Notes from my visit to the opera house shop.

They want their own opera glasses, to sell in the foyer and as a subscriber gift, 2000 pairs a year. Buyers are adults, mostly without practice, who expect something that looks like a fine antique: gold-coloured metal, and dark pearly panels with fine seams round the barrels. Imitation pearl is accepted.

What they ask for:
- Magnification of at least 2.5 times, upright picture, at least 24 mm of clear aperture per eye.
- Sharp from 2 m to the far end of any hall, also for users up to 1.5 dioptres long- or short-sighted without their spectacles.
- One finger focuses both eyes together, with no more than 3 N. Going from far to 2 m takes at most three rolls of the finger, about 25 mm each.
- The focus stays put when the eyes press on the glasses with 3 N.
- Eyes 58 to 67 mm apart must see the full picture, and the two pictures must merge: lines of sight parallel within 30 minutes of arc.
- Closed, they fit a pouch with room for 110 mm width, 65 mm length and 45 mm height. Mass 260 g at most.
- They survive a 50 N push on one eyepiece, and 40 N of finger force on the focus control at either end of its travel.
- Foyer, handbag and post: -10 to 50 °C. No waterproofing.

Our cost should stay below €140 a pair, with no more than €10,000 for tooling.

The maker is a small metal-turning and polishing workshop. Nobody there can cut natural shell, and the tooling money will not pay for a set of press tools or casting dies.

## Design

**Fitting three times into 65 mm**

An upright picture without prisms or relay lenses needs a convex objective and a concave eye lens. I take focal lengths of 75 and -25 mm: 3 times, with the lenses about 50 mm apart. Lenses of 100 and -33 mm would be easier to grind, but they add 17 mm of spacing and take the closed length from 58 to 75 mm, past the pouch. Prisms cost more glass and more alignment than €140 comfortably allows. The objective is a bought 28 mm cemented doublet with 27 mm clear, the eye lens a bought 12 mm singlet.

Focusing from infinity to 2 m moves the eyepiece 75²/1925 = 2.9 mm. Each dioptre of the user's eye takes 25²/1000 = 0.63 mm, so 1.5 dioptres take 0.9 mm. Focal lengths 2% off shift the setting by up to 2 mm. I give 12 mm of travel, with infinity 3.1 mm from the closed end: 0.9 + 2 fits inside that, and 2 m lies at 6 mm.

**One spacing for all eyes**

A hinge between the barrels would suit every face, but it adds a joint that must stay parallel and complicates a shared focus drive. The light leaves each eyepiece as a beam 27/3 = 9 mm wide. With axes fixed at 62.5 mm, eyes 58 or 67 mm apart are each 2.25 mm off centre, and a 4 mm pupil still lies inside the beam from the middle of the picture. The edges shift sideways for such eyes, which misses the brief; I draw the frame rigid, subject to the shop's answer to the question under eye spacing below.

Three flat bridges make it. The front and middle ones tie the barrels together; the third carries both eyepieces and moves. Each is clamped between screwed rings and tubes, so no screw shows on the front. Both main bores of a bridge are cut in one set-up, and every ring that clamps a bridge has a plain register with 0.03 mm of play that centres bridge and tube together.

**Metal and pearl**

Brass has the asked colour right through; aluminium would be lighter, but a scratch through a gold coating shows white. Zinc castings need dies that the tooling money excludes. The bridges are half-hard C260 sheet, laser-cut and then milled, because 2000 a year do not repay three press tools. Pieces turned from brass bar or tube are free-cutting C360.

A barrel turned from solid bar would start at about 230 g and end near 20 g. I have it spun in C260, stress relieved and bored to a 0.75 mm wall. A 1.5 mm wall would add about 40 g to the pair and break the 260 g limit.

Twelve strips clad each barrel. That makes 48,000 a year, which justifies one small mould, so they are pearl acrylic 1.05 mm thick. Elastic cement holds them. Over 30 °C a strip grows 0.05 mm more than the brass, and it has 0.1 mm free at each end. Recesses 0.5 mm deep in the fixed bridges hide those ends.

**The drive between the barrels**

Separate screwed eyepieces would not focus together. A rack and pinion would, but needs a cross shaft and a strong brake. I use a wheel on a sleeve that turns between the front and middle bridges, with a rod that cannot turn screwing in and out of it. A 1 mm thread would take 2.9 turns from far to 2 m, or 187 mm of finger travel. A two-start helix of 4 mm lead takes 0.73 turn, 47 mm on the 20.5 mm wheel: two rolls.

The wheel's axis lies 6.3 mm above the optical axes. The wheel then stands 2.6 mm proud of the clad barrel necks, where a finger finds it, yet stays below the 37.5 mm objective rims that set the height.

The shop chases the nut with a blade. It is therefore only 6 mm long, with a clear 7.5 mm bore on both sides. The rod is hollow to save mass, and a 4 mm square keys it in the eyepiece bridge. A bought M2.5 screw with a 7 mm head holds it there. The front end of the sleeve floats in a blind seat. A bush screwed into its rear end holds it to the middle bridge with 0.05 mm of end play, and is also the stop: inward the eyepiece bridge lands on its head, outward the rod's ribs meet its front end.

Each drawtube slides with 0.05 mm of play in a collar 10 mm long, and still has 8.2 mm inside it when fully out. Its mouth is 20.5 mm wide, where the far-focused light cone measures 27 × 55/75 = 19.8 mm, or about 20.4 mm with the steeper outer rays. A felt liner in each collar gives about 2.5 N of drag.

**What a hard push does**

A 50 N push on one eyecup acts 31.25 mm from the rod. If the far drawtube had to take the whole couple, the eyepiece bridge would carry 1560 N·mm from its middle to that tube. Its narrowest section, beside the rod, is about 8.5 mm wide and 2 mm thick with rounded edges: about 300 MPa, against roughly 350 at yield. At 1.5 mm it would pass 500, so it is 2 mm. The middle bridge, clamped at both rings, sees about 50 × 37/8 = 230 N·mm, or 140 MPa at its bearing, and can be 1.5 mm. The front bridge is 2 mm for another reason: the 1.4 mm seat must leave a floor.

Forty newtons on the wheel is 0.41 N·m. Against a stop this becomes 410/(3.3 × 0.30 + 0.35), about 300 N of thrust (the 0.35 is friction on the stop's face), which stays within the drive and the middle of the eyepiece bridge.

**Order of assembly**

1. Cement the strips to the barrels, sand them true and buff them.
2. Fit the objectives and their retainers in the bezels. Pass the bezels through the front bridge and screw on the barrels.
3. Press the wheel on the sleeve, glue on its two pearl rings, and run in the greased rod from the front.
4. Stand the sleeve in its seat, lower the middle bridge, and screw in the felt-lined collars with the barrels held parallel in a jig. Lock the bush into the sleeve.
5. Fit the eye lenses, and screw eyecups and drawtubes together through the eyepiece bridge.
6. Slide this unit in, fit the rod screw, and check every pair on a collimator.

**Check against the brief**

- Pouch: met, at 100 mm wide, 58.4 mm long closed and 37.5 mm high.
- Mass: met by estimate, about 229 g; to be weighed.
- Magnification and aperture: met, 3 times and 27 mm, or about 26 mm when set for a user 1.5 dioptres short-sighted.
- Focus range: met by calculation. Lenses of nominal focal length use 0.9 of the 3.1 mm at the closed end, and lenses 2% off still leave about 0.2 mm there. The supplier must agree to that 2% before release, and the range must be checked on the collimator. The objectives of a pair are matched to 0.3 mm, about half a dioptre between the eyes; a like limit for the eye lenses is still to be set.
- Finger travel: met, 47 mm of the 75 allowed.
- Finger force: about 5 × (3.3 × 0.30 + 5.25 × 0.1)/10.25 = 0.74 N. To be tested, since it rests on assumed felt drag and grease friction.
- Holding against 3 N: about 5 N of drag expected; to be tested.
- Eye spacing: missed at the extremes. Eyes 58 or 67 mm apart see the middle of the picture at full brightness with a 4 mm pupil, but each eye's field shifts sideways and loses part of one edge. That is the price of the rigid frame. A hinge between the barrels would cure it, but the bridges and the focus drive would have to be worked out anew, at more cost and with sight lines that are harder to keep parallel: does the shop want that, or will it take the lost edges? The model that follows still has the rigid frame, and its release waits for this answer.
- Parallel sight lines: to be tested on every pair. I expect about 10 minutes of arc, but all plays at their worst could give 40, and there is no adjuster. Such a pair must be refitted.
- 50 N push: centred on an eyecup, it leaves the bridges below yield by calculation, the eyepiece bridge with little to spare. On the cup's outer rim, 11.5 mm further out, the same sum gives about 410 MPa, past yield. How far the near drawtube relieves the bridge must be worked out before release, and the bridge made thicker if that is too little; then to be tested on a finished pair.
- 40 N on the control: to be tested. The outward stop bears on only about 2.8 mm² of rib end, near 110 MPa, with 3.75 mm of the nut still engaged. Inward, the rod screw takes the 300 N on 3.4 mm², at most about 90 MPa on top of its tightening.
- Temperature: the strips' growth is allowed for; the cement is to be tested.
- Cost and tooling: not costed; pieces, labour and the strip mould must be priced against the €140 and €10,000 first. Laser-cut blanks, moulded pearl, bought lenses and the fixed frame serve them.

Two trade-offs remain. The drive has 9 degrees of lost motion at the wheel, from 0.1 mm of total play. And one eye cannot be set apart from the other.

design.py (build123d, millimetres) builds the pieces and their assembly, and ends with product, the parts list, where each made piece names the folder of its shop programs. Its other words: bodies: what moves as one, the first standing still; joins: how the copies of a body hold; joints: a tree, each at 0 in the pose drawn; holds_by: the pair that keeps a setting, or hand, or load; lifted: off the floor for this move; stops: copies that meet at the end of a range; couples: gears, screws, belts and cables; order: each copy with the way it comes from, and how far; show: about six seconds of the product at work; in_place: wound, tied or threaded where it sits; yearly: how many are made in a year; spec: the ratings, loads, sizes and flows of such a product; lead: screwed in along its way.

FILE: design.py
"""Galilean opera glasses, 3 x 27: three brass bridges, pearl-clad barrels and a central focus wheel."""
import math

from build123d import *


# Every piece has its z along the line of sight, rising toward the eye, save the eye lens and the front wheel ring, which are turned over in the assembly.

# Bridges, of half-hard sheet
SPACING = 62.5  # between the optical axes: adult eyes
FOCUS_UP = 6.3  # focus axis above the optical axes
RIM_D, EDGE_R = 37.5, 1
FRONT_T, MIDDLE_T, EYE_T = 2, 1.5, 2
PEAK, PEAK_R, VALLEY_R = 13, 10, 13  # the front bridge's upper edge
SEAT_D, SEAT_DEEP = 9.5, 1.4  # blind bearing of the focus sleeve
MIDDLE_RING_D, MIDDLE_WAIST_R = 29.5, 8
MIDDLE_BOSS_D, MIDDLE_VALLEY_R = 15.5, 25
EYE_RING_D, EYE_BOSS_D, EYE_VALLEY_R, EYE_WAIST_R = 24.5, 14, 35, 11.5
BEARING_D, SPOT_D, SPOT_DEEP = 9, 12.5, 0.2  # the bush's bearing in the middle bridge, faced to its length
RECESS, RECESS_PLAY = 0.5, 0.2  # in both fixed bridges, whose rims cover the ends of the strips

# Fits and tube threads
PLAY, END_PLAY = 0.05, 0.05  # on the diameter of journals and guides; lengthwise on the focus sleeve
CLEAR = 0.3  # between faces that must not meet
PASS, SNUG = 0.1, 0.03  # a register's bore over the thread that passes through it; the register's play
PILOT = 0.7  # how far a register reaches through its bridge into the tube behind
TIGHT, GLUE, CHAMFER = 0.03, 0.05, 0.3  # press fit, glue line and lead-in
LENS_PLAY, LENS_PROUD = 0.05, 1.2  # a lens in its seat, and how far its rim stands out of it
SPARE_THREAD = 0.4  # beyond a tightened ring, for glass that comes thin
FINE = 0.5  # pitch of all the tube threads
RELIEF, RELIEF_DEEP = 1, 0.4  # behind a thread
SLOT_W, SLOT_DEEP = 1.5, 0.6  # for the keys of threaded rings

# Barrel and cladding
BARREL_L, BARREL_WALL, BELLY_R = 33, 0.75, 14  # spun from thicker sheet, stress relieved and bored to this wall
MOUTH_L, NECK_L, BARREL_THREAD_L = 7.5, 7.5, 4.3  # the straight ends and their threads
STRIPS, STRIP_T, STRIP_SHORT = 12, 1.05, 0.1  # sanded true and buffed on the barrel
CEMENT = 0.15  # elastic black polyurethane, on the bare brass and in the seams

# Objective cell
APERTURE = 27
LEDGE, LEDGE_LAND = 1.4, 0.4
LIP_D, LIP_R, LIP_H = 33, 0.6, 3.4
STEP_D, STEP_H, COVE_R = 34.2, 2.1, 1.6
RIM_T, RIM_R = 0.8, 0.6  # the rim's land and bead
MILLS, MILL_DEEP = 240, 0.15
MILL_AT, MILL_SLANT, MILL_POINT = 35, 30, 60  # degrees: their place on the bead, their slant, the graver's point
BEZEL_L, BEZEL_THREAD = 8.4, 31
LENS_D, CROWN_T, FLINT_T = 28, 6.3, 1.7  # centred and edged to h8
LENS_RADII = 38.5, -36, -156  # f = 75, and 70 from the flint to the focus; paired to 0.3
RETAINER_THREAD, RETAINER_BORE, RETAINER_L = 29, 27, 2.2

# Guides and drawtubes
COLLAR_D, COLLAR_H, COLLAR_L, COLLAR_THREAD = 27.5, 3.5, 6.5, 24
NOTCHES = 4  # for the pin key that tightens a collar
GUIDE_D, TUBE_BORE, TUBE_L = 21.5, 20.5, 20.5  # the tube's open end clears the objective's whole cone of light
FELT_T, FELT_W, FELT_SQUEEZE = 1.5, 2, 0.15  # soft wool felt SAE F-7, 0.04 MPa at this squeeze: 2.5 N of drag on a tube
FELT_FROM, FELT_ARC = 0.8, 356  # in the collar's head

# Eyepiece
CUP_D, CUP_RIM_R = 25.5, 1.2
CUP_H, CUP_COVE_R = 13.7, 5.3
CUP_ROLL = 60  # degrees that the rim's bead rolls on into the dish
CUP_FOOT_D, CUP_FOOT_T = 22.5, 1
CUP_THREAD, CUP_SPIGOT_L, CUP_BORE, CUP_CONE = 20, 6.5, 17.8, 3.3
EYE_HOLE, EYE_LEDGE, EYE_LAND = 10, 9.2, 0.6
EYE_LENS_D, EYE_LENS_MID, EYE_LENS_R = 12, 1.7, 12.92  # f = -25, which magnifies 3 times
KEEPER_THREAD, KEEPER_L, KEEPER_BORE, KEEPER_NOSE = 13, 2.8, 11, 11.5  # the eye lens sleeve

# Focus wheel
WHEEL_D, WHEEL_AT = 20.5, 28  # the rope's middle, from the front bridge's face
ROPE_T, STRANDS, ROPE_SLANT = 2, 46, 45
ROPE_MODULE, ROPE_SHIFT = 0.3, 1
RING_D, HUB_D = 18, 12.5
RING_T, HUB_L, WHEEL_BORE = 2.5, 7.5, 10

# Focus drive; helix, journals and thrust faces run in damping grease
STROKE, LEAD, STARTS = 12, 4, 2  # three turns; far things are sharp 3 out, things at 2 m 6 out
DRIVE_BORE, RIB_D, GROOVE_W = 6.1, 7.2, 1  # right-hand square helix of 11 degrees; with the bush's end friction it locks itself
DRIVE_PLAY, BACKLASH = 0.15, 0.05
NUT_AT, NUT_L, SLEEVE_BORE = 10, 6, 7.5  # the short nut inside the sleeve, and the clear bore on both sides of it
SHOULDER_D = 12  # thrust faces of sleeve and bush, one on each side of the middle bridge
BUSH_THREAD, BUSH_SPIGOT_L, BUSH_BORE, BUSH_FLANGE_T = 8, 4, 6, 0.8
BUSH_HEAD_D, BUSH_FLATS = 9.5, 8  # for an 8 mm spanner
ROD_D, ROD_HELIX_L = 5.9, 17  # free in the bush, so that only the drawtubes guide
ROD_BORE, ROD_BORE_L = 4, 28  # hollow for lightness
SQUARE, SQUARE_R, SQUARE_D, SQUARE_L = 4, 0.75, 4.9, 1.8  # keys the rod in the eyepiece bridge
SCREW_D, SCREW_PITCH, SCREW_L = 2.5, 0.45, 6  # DIN 921 M2.5 x 6
SCREW_HEAD_D, SCREW_HEAD_H, SCREW_SLOT = 7, 1.5, 0.6
TAP_DEEP, DRILL_DEEP = 7, 8.5


def sag(radius, d):
    """How far a round face falls away at the diameter d."""
    return radius - math.copysign(math.sqrt(radius**2 - d**2 / 4), radius)


# Places along the line of sight, from the front bridge's face, with the glasses closed
BARREL_AT = FRONT_T - RECESS
MIDDLE_AT = BARREL_AT + BARREL_L - RECESS
COLLAR_AT = MIDDLE_AT + MIDDLE_T
EYE_BRIDGE_AT = COLLAR_AT + COLLAR_H + CLEAR
CUP_AT = EYE_BRIDGE_AT + EYE_T
LENS_AT = LEDGE - sag(LENS_RADII[0], APERTURE)
RETAINER_AT = LENS_AT + CROWN_T + FLINT_T + sag(LENS_RADII[2], RETAINER_BORE)
SLEEVE_AT, BUSH_AT = FRONT_T - SEAT_DEEP + CLEAR, MIDDLE_AT + SPOT_DEEP - END_PLAY

# Sizes that follow, each on its own piece
BEZEL_REGISTER, COLLAR_REGISTER, CUP_REGISTER = BARREL_AT + PILOT, MIDDLE_T - RECESS + PILOT, EYE_T + PILOT
PILOT_DEEP = PILOT + CLEAR
CLAD = BARREL_WALL + CEMENT + STRIP_T
FRONT_RECESS_D, MIDDLE_RECESS_D = (d + 2 * CLAD + RECESS_PLAY for d in (BEZEL_THREAD, COLLAR_THREAD))
TUBE_D, TUBE_THREAD_L = GUIDE_D - PLAY, CUP_SPIGOT_L - EYE_T + SPARE_THREAD
FELT_BORE = TUBE_D - 2 * FELT_SQUEEZE
FELT_GROOVE_D = FELT_BORE + 2 * (FELT_T + GLUE)
KEEPER_END = EYE_LEDGE - EYE_LENS_MID - sag(EYE_LENS_R, EYE_LENS_D)
CONE_FROM = CUP_CONE - (CUP_BORE - KEEPER_THREAD) / 2
SLEEVE_L, WHEEL_SEAT = BUSH_AT - SLEEVE_AT, WHEEL_AT - HUB_L / 2 - SLEEVE_AT
BUSH_JOURNAL_L, BUSH_H = COLLAR_AT - BUSH_AT, EYE_BRIDGE_AT - BUSH_AT
ROD_L = BUSH_H + BUSH_SPIGOT_L + STROKE + ROD_HELIX_L
PITCH = LEAD / STARTS
ROD_GROOVE_AT = SLEEVE_AT + NUT_AT - EYE_BRIDGE_AT - 4 * LEAD + PITCH / 2  # ahead of the rod's end, and half a pitch off the nut's groove
LOW, HIGH = (Align.CENTER, Align.CENTER, Align.MIN), (Align.CENTER, Align.CENTER, Align.MAX)


def blend(a, ra, b, rb, radius):
    """The points at which a hollow arc touches two circles, on the left of the way from a to b."""
    a, b = Vector(a), Vector(b)
    far = (b - a).length
    turn = math.acos((far**2 + (ra + radius) ** 2 - (rb + radius) ** 2) / (2 * far * (ra + radius)))
    centre = a + (b - a).normalized().rotate(Axis.Z, math.degrees(turn)) * (ra + radius)
    return a + (centre - a).normalized() * ra, b + (centre - b).normalized() * rb


def bridge_outline(ring_d, boss_d, boss_up, valley_r, waist_r=None):
    """Two rings and a boss, joined by tangent valleys above and waists below, or else by one arch below."""
    ring, boss, r, b = (SPACING / 2, 0), (0, boss_up), ring_d / 2, boss_d / 2
    with BuildSketch() as outline:
        with BuildLine():
            crest, shoulder = blend(boss, b, ring, r, valley_r)
            ThreePointArc((-crest.X, crest.Y), (0, boss_up + b), crest)
            with BuildLine(mode=Mode.PRIVATE) as side:
                RadiusArc(crest, shoulder, -valley_r)
                if waist_r is None:
                    foot, _ = blend(ring, r, (-SPACING / 2, 0), r, (SPACING**2 / 4 - r**2) / ring_d)
                    belly, bottom = foot, 0
                else:
                    foot, belly = blend(ring, r, boss, b, waist_r)
                    RadiusArc(foot, belly, -waist_r)
                    bottom = boss_up - b
                ThreePointArc(shoulder, (SPACING / 2 + r, 0), foot)
            add(side.line)
            mirror(side.line, Plane.YZ)
            ThreePointArc(belly, (0, bottom), (-belly.X, belly.Y))
        make_face()
    return outline.sketch


def make_front_bridge():
    with BuildPart() as bridge:
        extrude(bridge_outline(RIM_D, 2 * PEAK_R, PEAK - PEAK_R, VALLEY_R), FRONT_T, dir=(0, 0, 1))
        fillet(bridge.edges().group_by(Axis.Z)[0], EDGE_R)
        with GridLocations(SPACING, 0, 2, 1):
            Hole((BEZEL_THREAD + PASS) / 2)
            with Locations((0, 0, FRONT_T)):
                Hole(FRONT_RECESS_D / 2, RECESS)
        with Locations((0, FOCUS_UP, FRONT_T)):
            Hole(SEAT_D / 2, SEAT_DEEP)
    return bridge.part


def make_middle_bridge():
    with BuildPart() as bridge:
        extrude(bridge_outline(MIDDLE_RING_D, MIDDLE_BOSS_D, FOCUS_UP, MIDDLE_VALLEY_R, MIDDLE_WAIST_R), MIDDLE_T, dir=(0, 0, 1))
        fillet(bridge.edges().group_by(Axis.Z)[-1], EDGE_R)
        with GridLocations(SPACING, 0, 2, 1):
            Hole((COLLAR_THREAD + PASS) / 2)
            Cylinder(MIDDLE_RECESS_D / 2, RECESS, align=LOW, mode=Mode.SUBTRACT)
        with Locations((0, FOCUS_UP)):
            Hole(BEARING_D / 2)
            Cylinder(SPOT_D / 2, SPOT_DEEP, align=LOW, mode=Mode.SUBTRACT)
    return bridge.part


def make_eyepiece_bridge():
    with BuildPart() as bridge:
        extrude(bridge_outline(EYE_RING_D, EYE_BOSS_D, FOCUS_UP, EYE_VALLEY_R, EYE_WAIST_R), EYE_T, dir=(0, 0, 1))
        fillet(bridge.edges().group_by(Axis.Z)[-1], EDGE_R)
        with GridLocations(SPACING, 0, 2, 1):
            Hole((CUP_THREAD + PASS) / 2)
        with BuildSketch(), Locations((0, FOCUS_UP)):
            RectangleRounded(SQUARE, SQUARE, SQUARE_R)
        extrude(amount=EYE_T, mode=Mode.SUBTRACT)
    return bridge.part


def flare(out, end=0):
    """The barrel's line from mouth to neck, so far outside its bore and so much short of each end."""
    mouth, neck = BEZEL_THREAD / 2 + out, COLLAR_THREAD / 2 + out
    turn = 2 * math.atan((mouth - neck) / (BARREL_L - MOUTH_L - NECK_L))
    with BuildLine(mode=Mode.PRIVATE) as line:
        Line((mouth, end), (mouth, MOUTH_L))
        belly = JernArc((mouth, MOUTH_L), (0, 1), BELLY_R + out, math.degrees(turn))
        TangentArc(belly @ 1, (neck, BARREL_L - NECK_L), tangent=belly % 1)
        Line((neck, BARREL_L - NECK_L), (neck, BARREL_L - end))
    return line.line


def shell_section(out, wall, end=0):
    """The half section of a wall that follows the barrel."""
    with BuildSketch(mode=Mode.PRIVATE) as section:
        with BuildLine():
            add([flare(out, end), flare(out + wall, end)])
            for d, z in (BEZEL_THREAD, end), (COLLAR_THREAD, BARREL_L - end):
                Line((d / 2 + out, z), (d / 2 + out + wall, z))
        make_face()
    return Plane.XZ * section.sketch


def make_barrel():
    with BuildPart() as barrel:
        revolve(shell_section(0, BARREL_WALL), Axis.Z)
        Cylinder((BEZEL_THREAD + PASS) / 2, PILOT_DEEP, align=LOW, mode=Mode.SUBTRACT)
        with Locations((0, 0, BARREL_L)):
            Hole((COLLAR_THREAD + PASS) / 2, PILOT_DEEP)
    return barrel.part


def make_pearl_strip():
    angle = 360 / STRIPS - math.degrees(2 * CEMENT / BEZEL_THREAD)
    with BuildPart() as strip:
        revolve(shell_section(BARREL_WALL + CEMENT, STRIP_T, STRIP_SHORT).rotate(Axis.Z, -angle / 2), Axis.Z, angle)
    return strip.part


def spigot(thread, register, length, way):
    """From a flange at z = 0: the register that centres bridge and tube, the relief and the thread, as (r, z)."""
    fit, root, top = (thread + PASS - SNUG) / 2, thread / 2 - RELIEF_DEEP, thread / 2
    points = [(fit, 0), (fit, register), (root, register), (root, register + RELIEF), (top, register + RELIEF), (top, length - RELIEF_DEEP), (root, length)]
    return [(r, way * z) for r, z in points]


def milling_stroke():
    """The ends of one slanted nick across the bezel's bead, taken at the nick's root."""
    outward = Vector(1, 0, 0).rotate(Axis.Y, MILL_AT)
    middle = Vector(RIM_D / 2 - RIM_R, 0, -RIM_T) + outward * (RIM_R - MILL_DEEP)
    way = outward.rotate(Axis.Y, -90) + Vector(0, -math.tan(math.radians(MILL_SLANT)), 0)
    return middle - way * RIM_R, middle + way * RIM_R


def make_bezel():
    rim, lip, seat = RIM_D / 2, LIP_D / 2, (LENS_D + LENS_PLAY) / 2
    thread_from = RETAINER_AT - LENS_PROUD
    with BuildPart() as bezel:
        with BuildSketch(Plane.XZ):
            with BuildLine():
                Polyline((APERTURE / 2, LEDGE - LEDGE_LAND), (APERTURE / 2, LEDGE), (seat, LEDGE), (seat, thread_from - CHAMFER),
                         ((RETAINER_THREAD - FINE) / 2, thread_from), (RETAINER_THREAD / 2, thread_from), (RETAINER_THREAD / 2, BEZEL_L),
                         *spigot(BEZEL_THREAD, BEZEL_REGISTER, BEZEL_L, 1)[::-1], (rim, 0), (rim, -RIM_T))
                bead = RadiusArc((rim, -RIM_T), (rim - RIM_R, -RIM_T - RIM_R), RIM_R)
                cove = RadiusArc(bead @ 1, (STEP_D / 2, -STEP_H), -COVE_R)
                Polyline(cove @ 1, (lip, -STEP_H), (lip, LIP_R - LIP_H))
                roll = ThreePointArc((lip, LIP_R - LIP_H), (lip - LIP_R, -LIP_H), (lip - 2 * LIP_R, LIP_R - LIP_H))
                Line(roll @ 1, (APERTURE / 2, LEDGE - LEDGE_LAND))
            make_face()
        revolve(axis=Axis.Z)
        start, end = milling_stroke()
        way = (end - start).normalized()
        spread = math.tan(math.asin(math.sin(math.radians(MILL_POINT / 2)) / math.hypot(way.X, way.Y)))
        high = MILL_DEEP + 0.05
        with BuildSketch(Plane(start, x_dir=way.cross(Vector(0, 0, -1)), z_dir=way), mode=Mode.PRIVATE) as vee:
            Polygon((0, 0), (-high * spread, -high), (high * spread, -high), align=None)
        nick = extrude(vee.sketch, (end - start).length, dir=way, mode=Mode.PRIVATE)
        with PolarLocations(0, MILLS):
            add(nick, mode=Mode.SUBTRACT)
    return bezel.part


def lens(d, front, front_r, back, back_r):
    """Glass between two round faces, given by their places on the axis and their radii."""
    with BuildPart() as glass:
        with BuildSketch(Plane.XZ):
            with BuildLine():
                a = TangentArc((0, front), (d / 2, front + sag(front_r, d)), tangent=(1, 0))
                b = TangentArc((0, back), (d / 2, back + sag(back_r, d)), tangent=(1, 0)) if back_r else Line((0, back), (d / 2, back))
                Line(a @ 0, b @ 0)
                Line(a @ 1, b @ 1)
            make_face()
        revolve(axis=Axis.Z)
    return glass.part


def make_objective_crown():
    return lens(LENS_D, 0, LENS_RADII[0], CROWN_T, LENS_RADII[1])


def make_objective_flint():
    return lens(LENS_D, CROWN_T, LENS_RADII[1], CROWN_T + FLINT_T, LENS_RADII[2])


def make_eye_lens():
    return lens(EYE_LENS_D, EYE_LENS_MID, EYE_LENS_R, 0, None)


def make_lens_retainer():
    with BuildPart() as retainer:
        Cylinder(RETAINER_THREAD / 2, RETAINER_L, align=LOW)
        Hole(RETAINER_BORE / 2)
        with Locations((0, 0, RETAINER_L)):
            Box(SLOT_W, 2 * RETAINER_THREAD, SLOT_DEEP, align=HIGH, mode=Mode.SUBTRACT)
    return retainer.part


def make_guide_collar():
    bore, head = GUIDE_D / 2, COLLAR_D / 2
    with BuildPart() as collar:
        with BuildSketch(Plane.XZ):
            with BuildLine():
                Polyline((head - EDGE_R, COLLAR_H), (bore + CHAMFER, COLLAR_H), (bore, COLLAR_H - CHAMFER), (bore, -COLLAR_L),
                         *spigot(COLLAR_THREAD, COLLAR_REGISTER, COLLAR_L, -1)[::-1], (head, 0), (head, COLLAR_H - EDGE_R))
                RadiusArc((head, COLLAR_H - EDGE_R), (head - EDGE_R, COLLAR_H), -EDGE_R)
            make_face()
        revolve(axis=Axis.Z)
        with Locations((0, 0, FELT_FROM)):
            Cylinder(FELT_GROOVE_D / 2, FELT_W, align=LOW, mode=Mode.SUBTRACT)
        with PolarLocations(head, NOTCHES, 180 / NOTCHES):
            Hole(SLOT_W / 2)
    return collar.part


def make_felt_liner():
    """Drawn free: the drawtube squeezes it by a tenth."""
    with BuildPart() as liner:
        with BuildSketch(Plane.XZ), Locations((FELT_BORE / 2, 0)):
            Rectangle(FELT_T, FELT_W, align=Align.MIN)
        revolve(axis=Axis.Z, revolution_arc=FELT_ARC)
    return liner.part


def make_drawtube():
    with BuildPart() as tube:
        Cylinder(TUBE_D / 2, TUBE_L, align=HIGH)
        chamfer(tube.edges().group_by(Axis.Z)[0], CHAMFER)
        Hole(CUP_THREAD / 2)
        Hole((CUP_THREAD + PASS) / 2, PILOT_DEEP)
        with Locations((0, 0, -TUBE_L)):
            Cylinder(TUBE_BORE / 2, TUBE_L - TUBE_THREAD_L, align=LOW, mode=Mode.SUBTRACT)
    return tube.part


def make_eyecup():
    rim, foot, seat = CUP_D / 2, CUP_FOOT_D / 2, (EYE_LENS_D + LENS_PLAY) / 2
    thread_to = KEEPER_END + LENS_PROUD
    with BuildPart() as cup:
        with BuildSketch(Plane.XZ):
            with BuildLine():
                Polyline((EYE_HOLE / 2, EYE_LEDGE + EYE_LAND), (EYE_HOLE / 2, EYE_LEDGE), (seat, EYE_LEDGE), (seat, thread_to + CHAMFER),
                         ((KEEPER_THREAD - FINE) / 2, thread_to), (KEEPER_THREAD / 2, thread_to), (KEEPER_THREAD / 2, CUP_CONE),
                         (CUP_BORE / 2, CONE_FROM), (CUP_BORE / 2, -CUP_SPIGOT_L),
                         *spigot(CUP_THREAD, CUP_REGISTER, CUP_SPIGOT_L, -1)[::-1], (foot, 0), (foot, CUP_FOOT_T))
                cove = RadiusArc((foot, CUP_FOOT_T), (rim - CUP_RIM_R, CUP_H - 2 * CUP_RIM_R), CUP_COVE_R)
                roll = ThreePointArc(cove @ 1, (rim, CUP_H - CUP_RIM_R), Vector(rim - CUP_RIM_R, CUP_H - CUP_RIM_R) + Vector(0, CUP_RIM_R).rotate(Axis.Z, CUP_ROLL))
                TangentArc(roll @ 1, (EYE_HOLE / 2, EYE_LEDGE + EYE_LAND), tangent=roll % 1)
            make_face()
        revolve(axis=Axis.Z)
    return cup.part


def keeper_nose():
    """A cone that lies in the eye lens's hollow and centres it, and a chamfer that clears its rim, as (r, z) from that rim."""
    cone = [(d / 2, sag(EYE_LENS_R, EYE_LENS_D) - sag(EYE_LENS_R, d)) for d in (KEEPER_BORE, KEEPER_NOSE)]
    return cone + [(KEEPER_THREAD / 2, -FINE)]


def make_eye_lens_sleeve():
    with BuildPart() as sleeve:
        with BuildSketch(Plane.XZ):
            Polygon((KEEPER_BORE / 2, -KEEPER_L), (KEEPER_THREAD / 2, -KEEPER_L), *keeper_nose()[::-1], align=None)
        revolve(axis=Axis.Z)
        with Locations((0, 0, -KEEPER_L)):
            Box(SLOT_W, 2 * KEEPER_THREAD, SLOT_DEEP, align=LOW, mode=Mode.SUBTRACT)
    return sleeve.part


def helical_groove(inner_d, outer_d, width, start, length):
    """The turns of all the starts of a square groove, of which the first passes +x at the height start."""
    with BuildPart(mode=Mode.PRIVATE) as turn:
        with BuildSketch(Plane.XZ), Locations(((inner_d + outer_d) / 4, 0)):
            Rectangle((outer_d - inner_d) / 2, width)
        sweep(path=Edge.make_helix(LEAD, LEAD, outer_d / 2), is_frenet=True)
    return [Pos(0, 0, start + PITCH * k) * turn.part for k in range(math.ceil(length / PITCH))]

def make_focus_sleeve():
    with BuildPart() as sleeve:
        Cylinder((SEAT_D - PLAY) / 2, WHEEL_SEAT, align=LOW)
        chamfer(sleeve.edges().group_by(Axis.Z)[0], CHAMFER)
        with Locations((0, 0, WHEEL_SEAT)):
            Cone((SEAT_D - PLAY) / 2, (WHEEL_BORE + TIGHT) / 2, 2 * CHAMFER, align=HIGH)
            Cylinder((WHEEL_BORE + TIGHT) / 2, HUB_L, align=LOW)
        with Locations((0, 0, SLEEVE_L)):
            Cylinder(SHOULDER_D / 2, SLEEVE_L - WHEEL_SEAT - HUB_L, align=HIGH)
            Hole(SLEEVE_BORE / 2, SLEEVE_L - NUT_AT - NUT_L)
            Hole(BUSH_THREAD / 2, BUSH_SPIGOT_L + CLEAR)
        Cylinder(SLEEVE_BORE / 2, NUT_AT, align=LOW, mode=Mode.SUBTRACT)
        Hole(DRIVE_BORE / 2)
        for turn in helical_groove(DRIVE_BORE - 1, RIB_D + DRIVE_PLAY, GROOVE_W, NUT_AT - LEAD, NUT_L + LEAD + PITCH):
            add(turn, mode=Mode.SUBTRACT)
    return sleeve.part


def make_focus_wheel():
    """The rope is a round bead with left-hand helical grooves."""
    pitch_r = STRANDS * ROPE_MODULE / math.cos(math.radians(ROPE_SLANT)) / 2
    root = pitch_r + (ROPE_SHIFT - 1.25) * ROPE_MODULE
    twist = math.degrees(ROPE_T * math.tan(math.radians(ROPE_SLANT)) / pitch_r)
    with BuildPart() as wheel:
        Cylinder(HUB_D / 2, HUB_L)
        with BuildSketch(Plane.XZ):
            SlotOverall(WHEEL_D, ROPE_T)
            split(bisect_by=Plane.YZ)
        revolve(axis=Axis.Z)
        Hole(WHEEL_BORE / 2)
        with BuildSketch(Plane.XY.offset(-ROPE_T / 2), mode=Mode.PRIVATE) as gap, Locations((root, 0)):
            Trapezoid(4 * ROPE_MODULE, 3 * ROPE_MODULE, 63, rotation=90, align=(Align.CENTER, Align.MAX))
        groove = Solid.extrude_linear_with_rotation(gap.sketch.face().rotate(Axis.Z, twist / 2), (0, 0, 0), (0, 0, ROPE_T), -twist)
        with PolarLocations(0, STRANDS):
            add(groove, mode=Mode.SUBTRACT)
    return wheel.part


def make_wheel_ring():
    with BuildPart() as ring:
        Cylinder(RING_D / 2, RING_T, align=LOW)
        fillet(ring.edges().group_by(Axis.Z)[-1], EDGE_R)
        Hole(HUB_D / 2 + GLUE)
    return ring.part


def make_bush():
    """Turns with the sleeve, holds it lengthwise in the middle bridge, and is the stop both ways."""
    with BuildPart() as bush:
        with Locations((0, 0, -RELIEF)):
            Cylinder(BUSH_THREAD / 2, BUSH_SPIGOT_L - RELIEF, align=HIGH)
        chamfer(bush.edges().group_by(Axis.Z)[0], RELIEF_DEEP)
        Cylinder(BUSH_THREAD / 2 - RELIEF_DEEP, RELIEF, align=HIGH)
        Cylinder((BEARING_D - PLAY) / 2, BUSH_JOURNAL_L, align=LOW)
        with Locations((0, 0, BUSH_JOURNAL_L)):
            Cylinder(SHOULDER_D / 2, BUSH_FLANGE_T, align=LOW)
        with BuildSketch(Plane.XY.offset(BUSH_JOURNAL_L)):
            Circle(BUSH_HEAD_D / 2)
            Rectangle(BUSH_FLATS, BUSH_HEAD_D, mode=Mode.INTERSECT)
        extrude(amount=BUSH_H - BUSH_JOURNAL_L)
        Hole(BUSH_BORE / 2)
    return bush.part


def make_focus_rod():
    with BuildPart() as rod:
        with Locations((0, 0, -ROD_L)):
            Cylinder(RIB_D / 2, ROD_HELIX_L, align=LOW)
        chamfer(rod.edges().filter_by(GeomType.CIRCLE), CHAMFER)
        for turn in helical_groove(DRIVE_BORE - DRIVE_PLAY, RIB_D + 1, PITCH - GROOVE_W + BACKLASH, ROD_GROOVE_AT, ROD_HELIX_L + 2 * LEAD):
            add(turn, mode=Mode.SUBTRACT)
        Cylinder(ROD_D / 2, ROD_L - ROD_HELIX_L, align=HIGH)
        with Locations((0, 0, -ROD_L)):
            Cylinder(ROD_BORE / 2, ROD_BORE_L, align=LOW, mode=Mode.SUBTRACT)
        with BuildSketch():
            Circle(SQUARE_D / 2)
            Rectangle(SQUARE - PLAY, SQUARE - PLAY, mode=Mode.INTERSECT)
        extrude(amount=SQUARE_L)
        with Locations((0, 0, SQUARE_L)):
            Hole(SCREW_D / 2, TAP_DEEP)
            Hole((SCREW_D - SCREW_PITCH) / 2, DRILL_DEEP)
    return rod.part


def make_rod_screw():
    with BuildPart() as screw:
        Cylinder(SCREW_HEAD_D / 2, SCREW_HEAD_H, align=LOW)
        fillet(screw.edges().group_by(Axis.Z)[-1], EDGE_R)
        with Locations((0, 0, SCREW_HEAD_H)):
            Box(2 * SCREW_HEAD_D, SCREW_SLOT, SCREW_SLOT, align=HIGH, mode=Mode.SUBTRACT)
        Cylinder(SCREW_D / 2, SCREW_L, align=HIGH)
    return screw.part


RUN, DROP = CUP_AT + CUP_H - CUP_RIM_R - FRONT_T, RIM_D / 2 - (CUP_D / 2 - CUP_RIM_R)
LEAN = math.atan2(DROP, RUN) - math.asin(CUP_RIM_R / math.hypot(RUN, DROP))
POSE = Pos(0, 0, RIM_D / 2 * math.cos(LEAN) + FRONT_T * math.sin(LEAN)) * Rot(90 - math.degrees(LEAN), 0, 0) * Rot(0, 180, 0)
SIGHT = Vector(0, math.cos(LEAN), -math.sin(LEAN))


def pair(z):
    """That place in the left and the right telescope."""
    return [POSE * Pos(x, 0, z) for x in (SPACING / 2, -SPACING / 2)]


def central(z):
    """That place on the focus axis."""
    return POSE * Pos(0, FOCUS_UP, z)


STRIP_PLACES = [place * Rot(0, 0, 360 / STRIPS * k) for place in pair(BARREL_AT) for k in range(STRIPS)]

if __name__ == "__main__":
    barrel, strip, bezel, retainer = make_barrel(), make_pearl_strip(), make_bezel(), make_lens_retainer()
    crown, flint, eye_lens = make_objective_crown(), make_objective_flint(), make_eye_lens()
    collar, liner, tube = make_guide_collar(), make_felt_liner(), make_drawtube()
    cup, keeper, ring = make_eyecup(), make_eye_lens_sleeve(), make_wheel_ring()
    assembly = Compound(children=[
        POSE * make_front_bridge(),  # Front bridge-1
        POSE * Pos(0, 0, MIDDLE_AT) * make_middle_bridge(),  # Middle bridge-1
        POSE * Pos(0, 0, EYE_BRIDGE_AT) * make_eyepiece_bridge(),  # Eyepiece bridge-1
        *[place * barrel for place in pair(BARREL_AT)],  # Barrel
        *[place * strip for place in STRIP_PLACES],  # Pearl strip
        *[place * bezel for place in pair(0)],  # Bezel
        *[place * crown for place in pair(LENS_AT)],  # Objective crown
        *[place * flint for place in pair(LENS_AT)],  # Objective flint
        *[place * retainer for place in pair(RETAINER_AT)],  # Lens retainer
        *[place * collar for place in pair(COLLAR_AT)],  # Guide collar
        *[place * liner for place in pair(COLLAR_AT + FELT_FROM)],  # Felt liner
        *[place * tube for place in pair(EYE_BRIDGE_AT)],  # Drawtube
        *[place * cup for place in pair(CUP_AT)],  # Eyecup
        *[place * Rot(180, 0, 0) * eye_lens for place in pair(CUP_AT + EYE_LEDGE)],  # Eye lens
        *[place * keeper for place in pair(CUP_AT + KEEPER_END)],  # Eye lens sleeve
        central(SLEEVE_AT) * make_focus_sleeve(),  # Focus sleeve-1
        central(WHEEL_AT) * make_focus_wheel(),  # Focus wheel-1
        *[central(WHEEL_AT) * Rot(a, 0, 0) * Pos(0, 0, ROPE_T / 2) * ring for a in (0, 180)],  # Wheel ring
        central(BUSH_AT) * make_bush(),  # Bush-1
        central(EYE_BRIDGE_AT) * make_focus_rod(),  # Focus rod-1
        central(CUP_AT) * make_rod_screw(),  # Rod screw-1
    ])


def both(*names):
    return [f"{name}-{n}" for name in names for n in (1, 2)]


def made(name, material="brass C360", finish="polished brass", **more):
    return {name: {"folder": name.lower().replace(" ", "_"), "material": material, "finish": finish, **more}}


def thread(male, d, start, end, pitch=FINE):
    return {"male": male, "d": d, "pitch": pitch, "from": [0, 0, start], "to": [0, 0, end]}


def rear(travel, *copies):
    return {"put": list(copies), "from": SIGHT, "travel": travel}


def front(travel, *copies):
    return {"put": list(copies), "from": -SIGHT, "travel": travel}


ACHROMAT = {"bought": "achromatic doublet 28 mm, f 75 mm", "material": "glass", "finish": "clear glass"}
PEARL, BLACK = "#1d1b20 plastic", "black paint"
TURNS = 360 * STROKE / LEAD

product = {
    "name": "Opera glasses",
    "yearly": 2000,
    "pieces": {
        **made("Front bridge", "brass C260"),
        **made("Middle bridge", "brass C260"),
        **made("Eyepiece bridge", "brass C260"),
        **made("Barrel", "brass C260", "brass", inside=BLACK,
               threads=[thread(False, BEZEL_THREAD, PILOT_DEEP, BARREL_THREAD_L), thread(False, COLLAR_THREAD, BARREL_L - PILOT_DEEP, BARREL_L - BARREL_THREAD_L)]),
        **made("Pearl strip", "acrylic", PEARL),
        **made("Bezel", inside=BLACK, threads=[thread(True, BEZEL_THREAD, BEZEL_REGISTER + RELIEF, BEZEL_L), thread(False, RETAINER_THREAD, BEZEL_L, RETAINER_AT - SPARE_THREAD)]),
        **made("Lens retainer", finish=BLACK, threads=[thread(True, RETAINER_THREAD, 0, RETAINER_L - SLOT_DEEP)]),
        **made("Guide collar", threads=[thread(True, COLLAR_THREAD, -COLLAR_REGISTER - RELIEF, -COLLAR_L)]),
        **made("Felt liner", "felt", "black felt"),  # soft wool felt, SAE F-7
        **made("Drawtube", inside=BLACK, threads=[thread(False, CUP_THREAD, -PILOT_DEEP, -TUBE_THREAD_L)]),
        **made("Eyecup", inside=BLACK, threads=[thread(True, CUP_THREAD, -CUP_REGISTER - RELIEF, -CUP_SPIGOT_L), thread(False, KEEPER_THREAD, CUP_CONE, KEEPER_END + SPARE_THREAD)]),
        **made("Eye lens sleeve", finish=BLACK, threads=[thread(True, KEEPER_THREAD, -FINE, SLOT_DEEP - KEEPER_L)]),
        **made("Focus sleeve", threads=[thread(False, BUSH_THREAD, SLEEVE_L, SLEEVE_L - BUSH_SPIGOT_L - CLEAR)]),
        **made("Focus wheel"),
        **made("Wheel ring", "acrylic", PEARL),
        **made("Bush", threads=[thread(True, BUSH_THREAD, -RELIEF, -BUSH_SPIGOT_L)]),
        **made("Focus rod"),
        "Objective crown": {**ACHROMAT, "grams": 5.5},
        "Objective flint": {**ACHROMAT, "grams": 5.5},
        "Eye lens": {"bought": "singlet lens 12 mm, plano-concave, f -25 mm, glass", "material": "glass", "finish": "clear glass", "grams": 0.7},
        "Rod screw": {"bought": "slotted screw with large pan head DIN 921 M2.5x6, brass, with locking patch", "material": "brass", "finish": "brass", "grams": 0.7,
                      "threads": [thread(True, SCREW_D, 0, -SCREW_L, SCREW_PITCH)]},
    },
    "bodies": {
        "frame": ["Front bridge-1"],
        "wheel": ["Focus sleeve-1", "Focus wheel-1", "Bush-1", *both("Wheel ring")],
        "eyepieces": ["Eyepiece bridge-1", "Focus rod-1", "Rod screw-1", *both("Drawtube", "Eyecup", "Eye lens", "Eye lens sleeve")],
    },
    "joins": [
        *[[f"Pearl strip-{k + 1}", f"Barrel-{k // STRIPS + 1}", "glue"] for k in range(2 * STRIPS)],
        *[[f"Felt liner-{n}", f"Guide collar-{n}", "glue"] for n in (1, 2)],
        *[[copy, "Focus wheel-1", "glue"] for copy in both("Wheel ring")],
        ["Focus wheel-1", "Focus sleeve-1", "press"],
        ["Bush-1", "Focus sleeve-1", "glue"],  # screwed in, with a drop of thread-locking compound put in the socket
    ],
    "joints": [
        {"name": "wheel", "type": "hinge", "on": "frame", "moves": "wheel", "at": central(WHEEL_AT).position, "axis": -SIGHT, "range": [0, TURNS], "lifted": True},
        {"name": "focus", "type": "slide", "on": "frame", "moves": "eyepieces", "at": central(EYE_BRIDGE_AT).position, "axis": SIGHT, "range": [0, STROKE],
         "holds_by": ["Felt liner-1", "Drawtube-1"], "lifted": True},  # both liners drag, and the drive locks against a push
    ],
    "couples": [{"follows": "focus", "drive": "wheel", "ratio": LEAD / 360, "starts": STARTS, "between": ["Focus rod-1", "Focus sleeve-1"]}],
    "stops": [
        {"joint": "focus", "at": 0, "between": ["Eyepiece bridge-1", "Bush-1"]},
        {"joint": "focus", "at": STROKE, "between": ["Focus rod-1", "Bush-1"]},
    ],
    "order": [
        *[{"group": f"barrel {n}", "steps": [
            {"put": [f"Barrel-{n}"]},
            *[{"put": [f"Pearl strip-{k + 1}"], "from": Plane(STRIP_PLACES[k]).x_dir, "travel": 10} for k in range(STRIPS * (n - 1), STRIPS * n)]]} for n in (1, 2)],
        *[{"group": f"cell {n}", "steps": [
            {"put": [f"Bezel-{n}"]}, rear(15, f"Objective crown-{n}", f"Objective flint-{n}"), rear(10, f"Lens retainer-{n}")]} for n in (1, 2)],
        # Each felt strip is curled small and let open in its groove
        *[{"group": f"guide {n}", "steps": [{"put": [f"Guide collar-{n}"]}, {"put": [f"Felt liner-{n}"], "in_place": "opened"}]} for n in (1, 2)],
        *[{"group": f"eyepiece {n}", "steps": [{"put": [f"Eyecup-{n}"]}, front(20, f"Eye lens-{n}"), front(20, f"Eye lens sleeve-{n}")]} for n in (1, 2)],
        # The rings are glued on after the wheel is pressed on; the rod is greased and run in from the front
        {"group": "drive", "steps": [{"put": ["Focus sleeve-1"]}, front(35, "Focus wheel-1"), rear(10, "Wheel ring-1"), front(30, "Wheel ring-2"),
                                     {**front(44, "Focus rod-1"), "lead": LEAD, "at": central(0).position}]},
        {"group": "slide", "steps": [{"put": ["Eyepiece bridge-1"]}, rear(15, "@eyepiece 1"), rear(15, "@eyepiece 2"), front(15, *both("Drawtube"))]},
        {"put": ["Front bridge-1"]},
        front(15, "@cell 1"), front(15, "@cell 2"), rear(15, "@barrel 1"), rear(15, "@barrel 2"),
        # The collars are tightened with their key, in a jig that holds the barrels parallel
        rear(45, "@drive"), rear(15, "Middle bridge-1"), rear(15, "@guide 1"), rear(15, "@guide 2"), rear(15, "Bush-1"),
        # The drawtubes are already tight on their eyecups; a single merged image is checked on the collimator
        rear(30, "@slide"), rear(10, "Rod screw-1"),
    ],
    "show": [{"move": {"wheel": TURNS}, "seconds": 3}, {"move": {"wheel": 0}, "seconds": 2}, {"move": {"wheel": 360}, "seconds": 1}],
    "spec": {
        "size": [SPACING + RIM_D, None, None],
        "loads": [{"joint": "wheel", "newton_metres": 0.4}, {"on": "Eyecup-1", "newtons": 50, "way": -SIGHT}],  # a hard twist and a hard push
        "work": [{"drive": "wheel", "by": "finger", "out": "focus", "travel": STROKE, "newtons": 3}],
    },
}
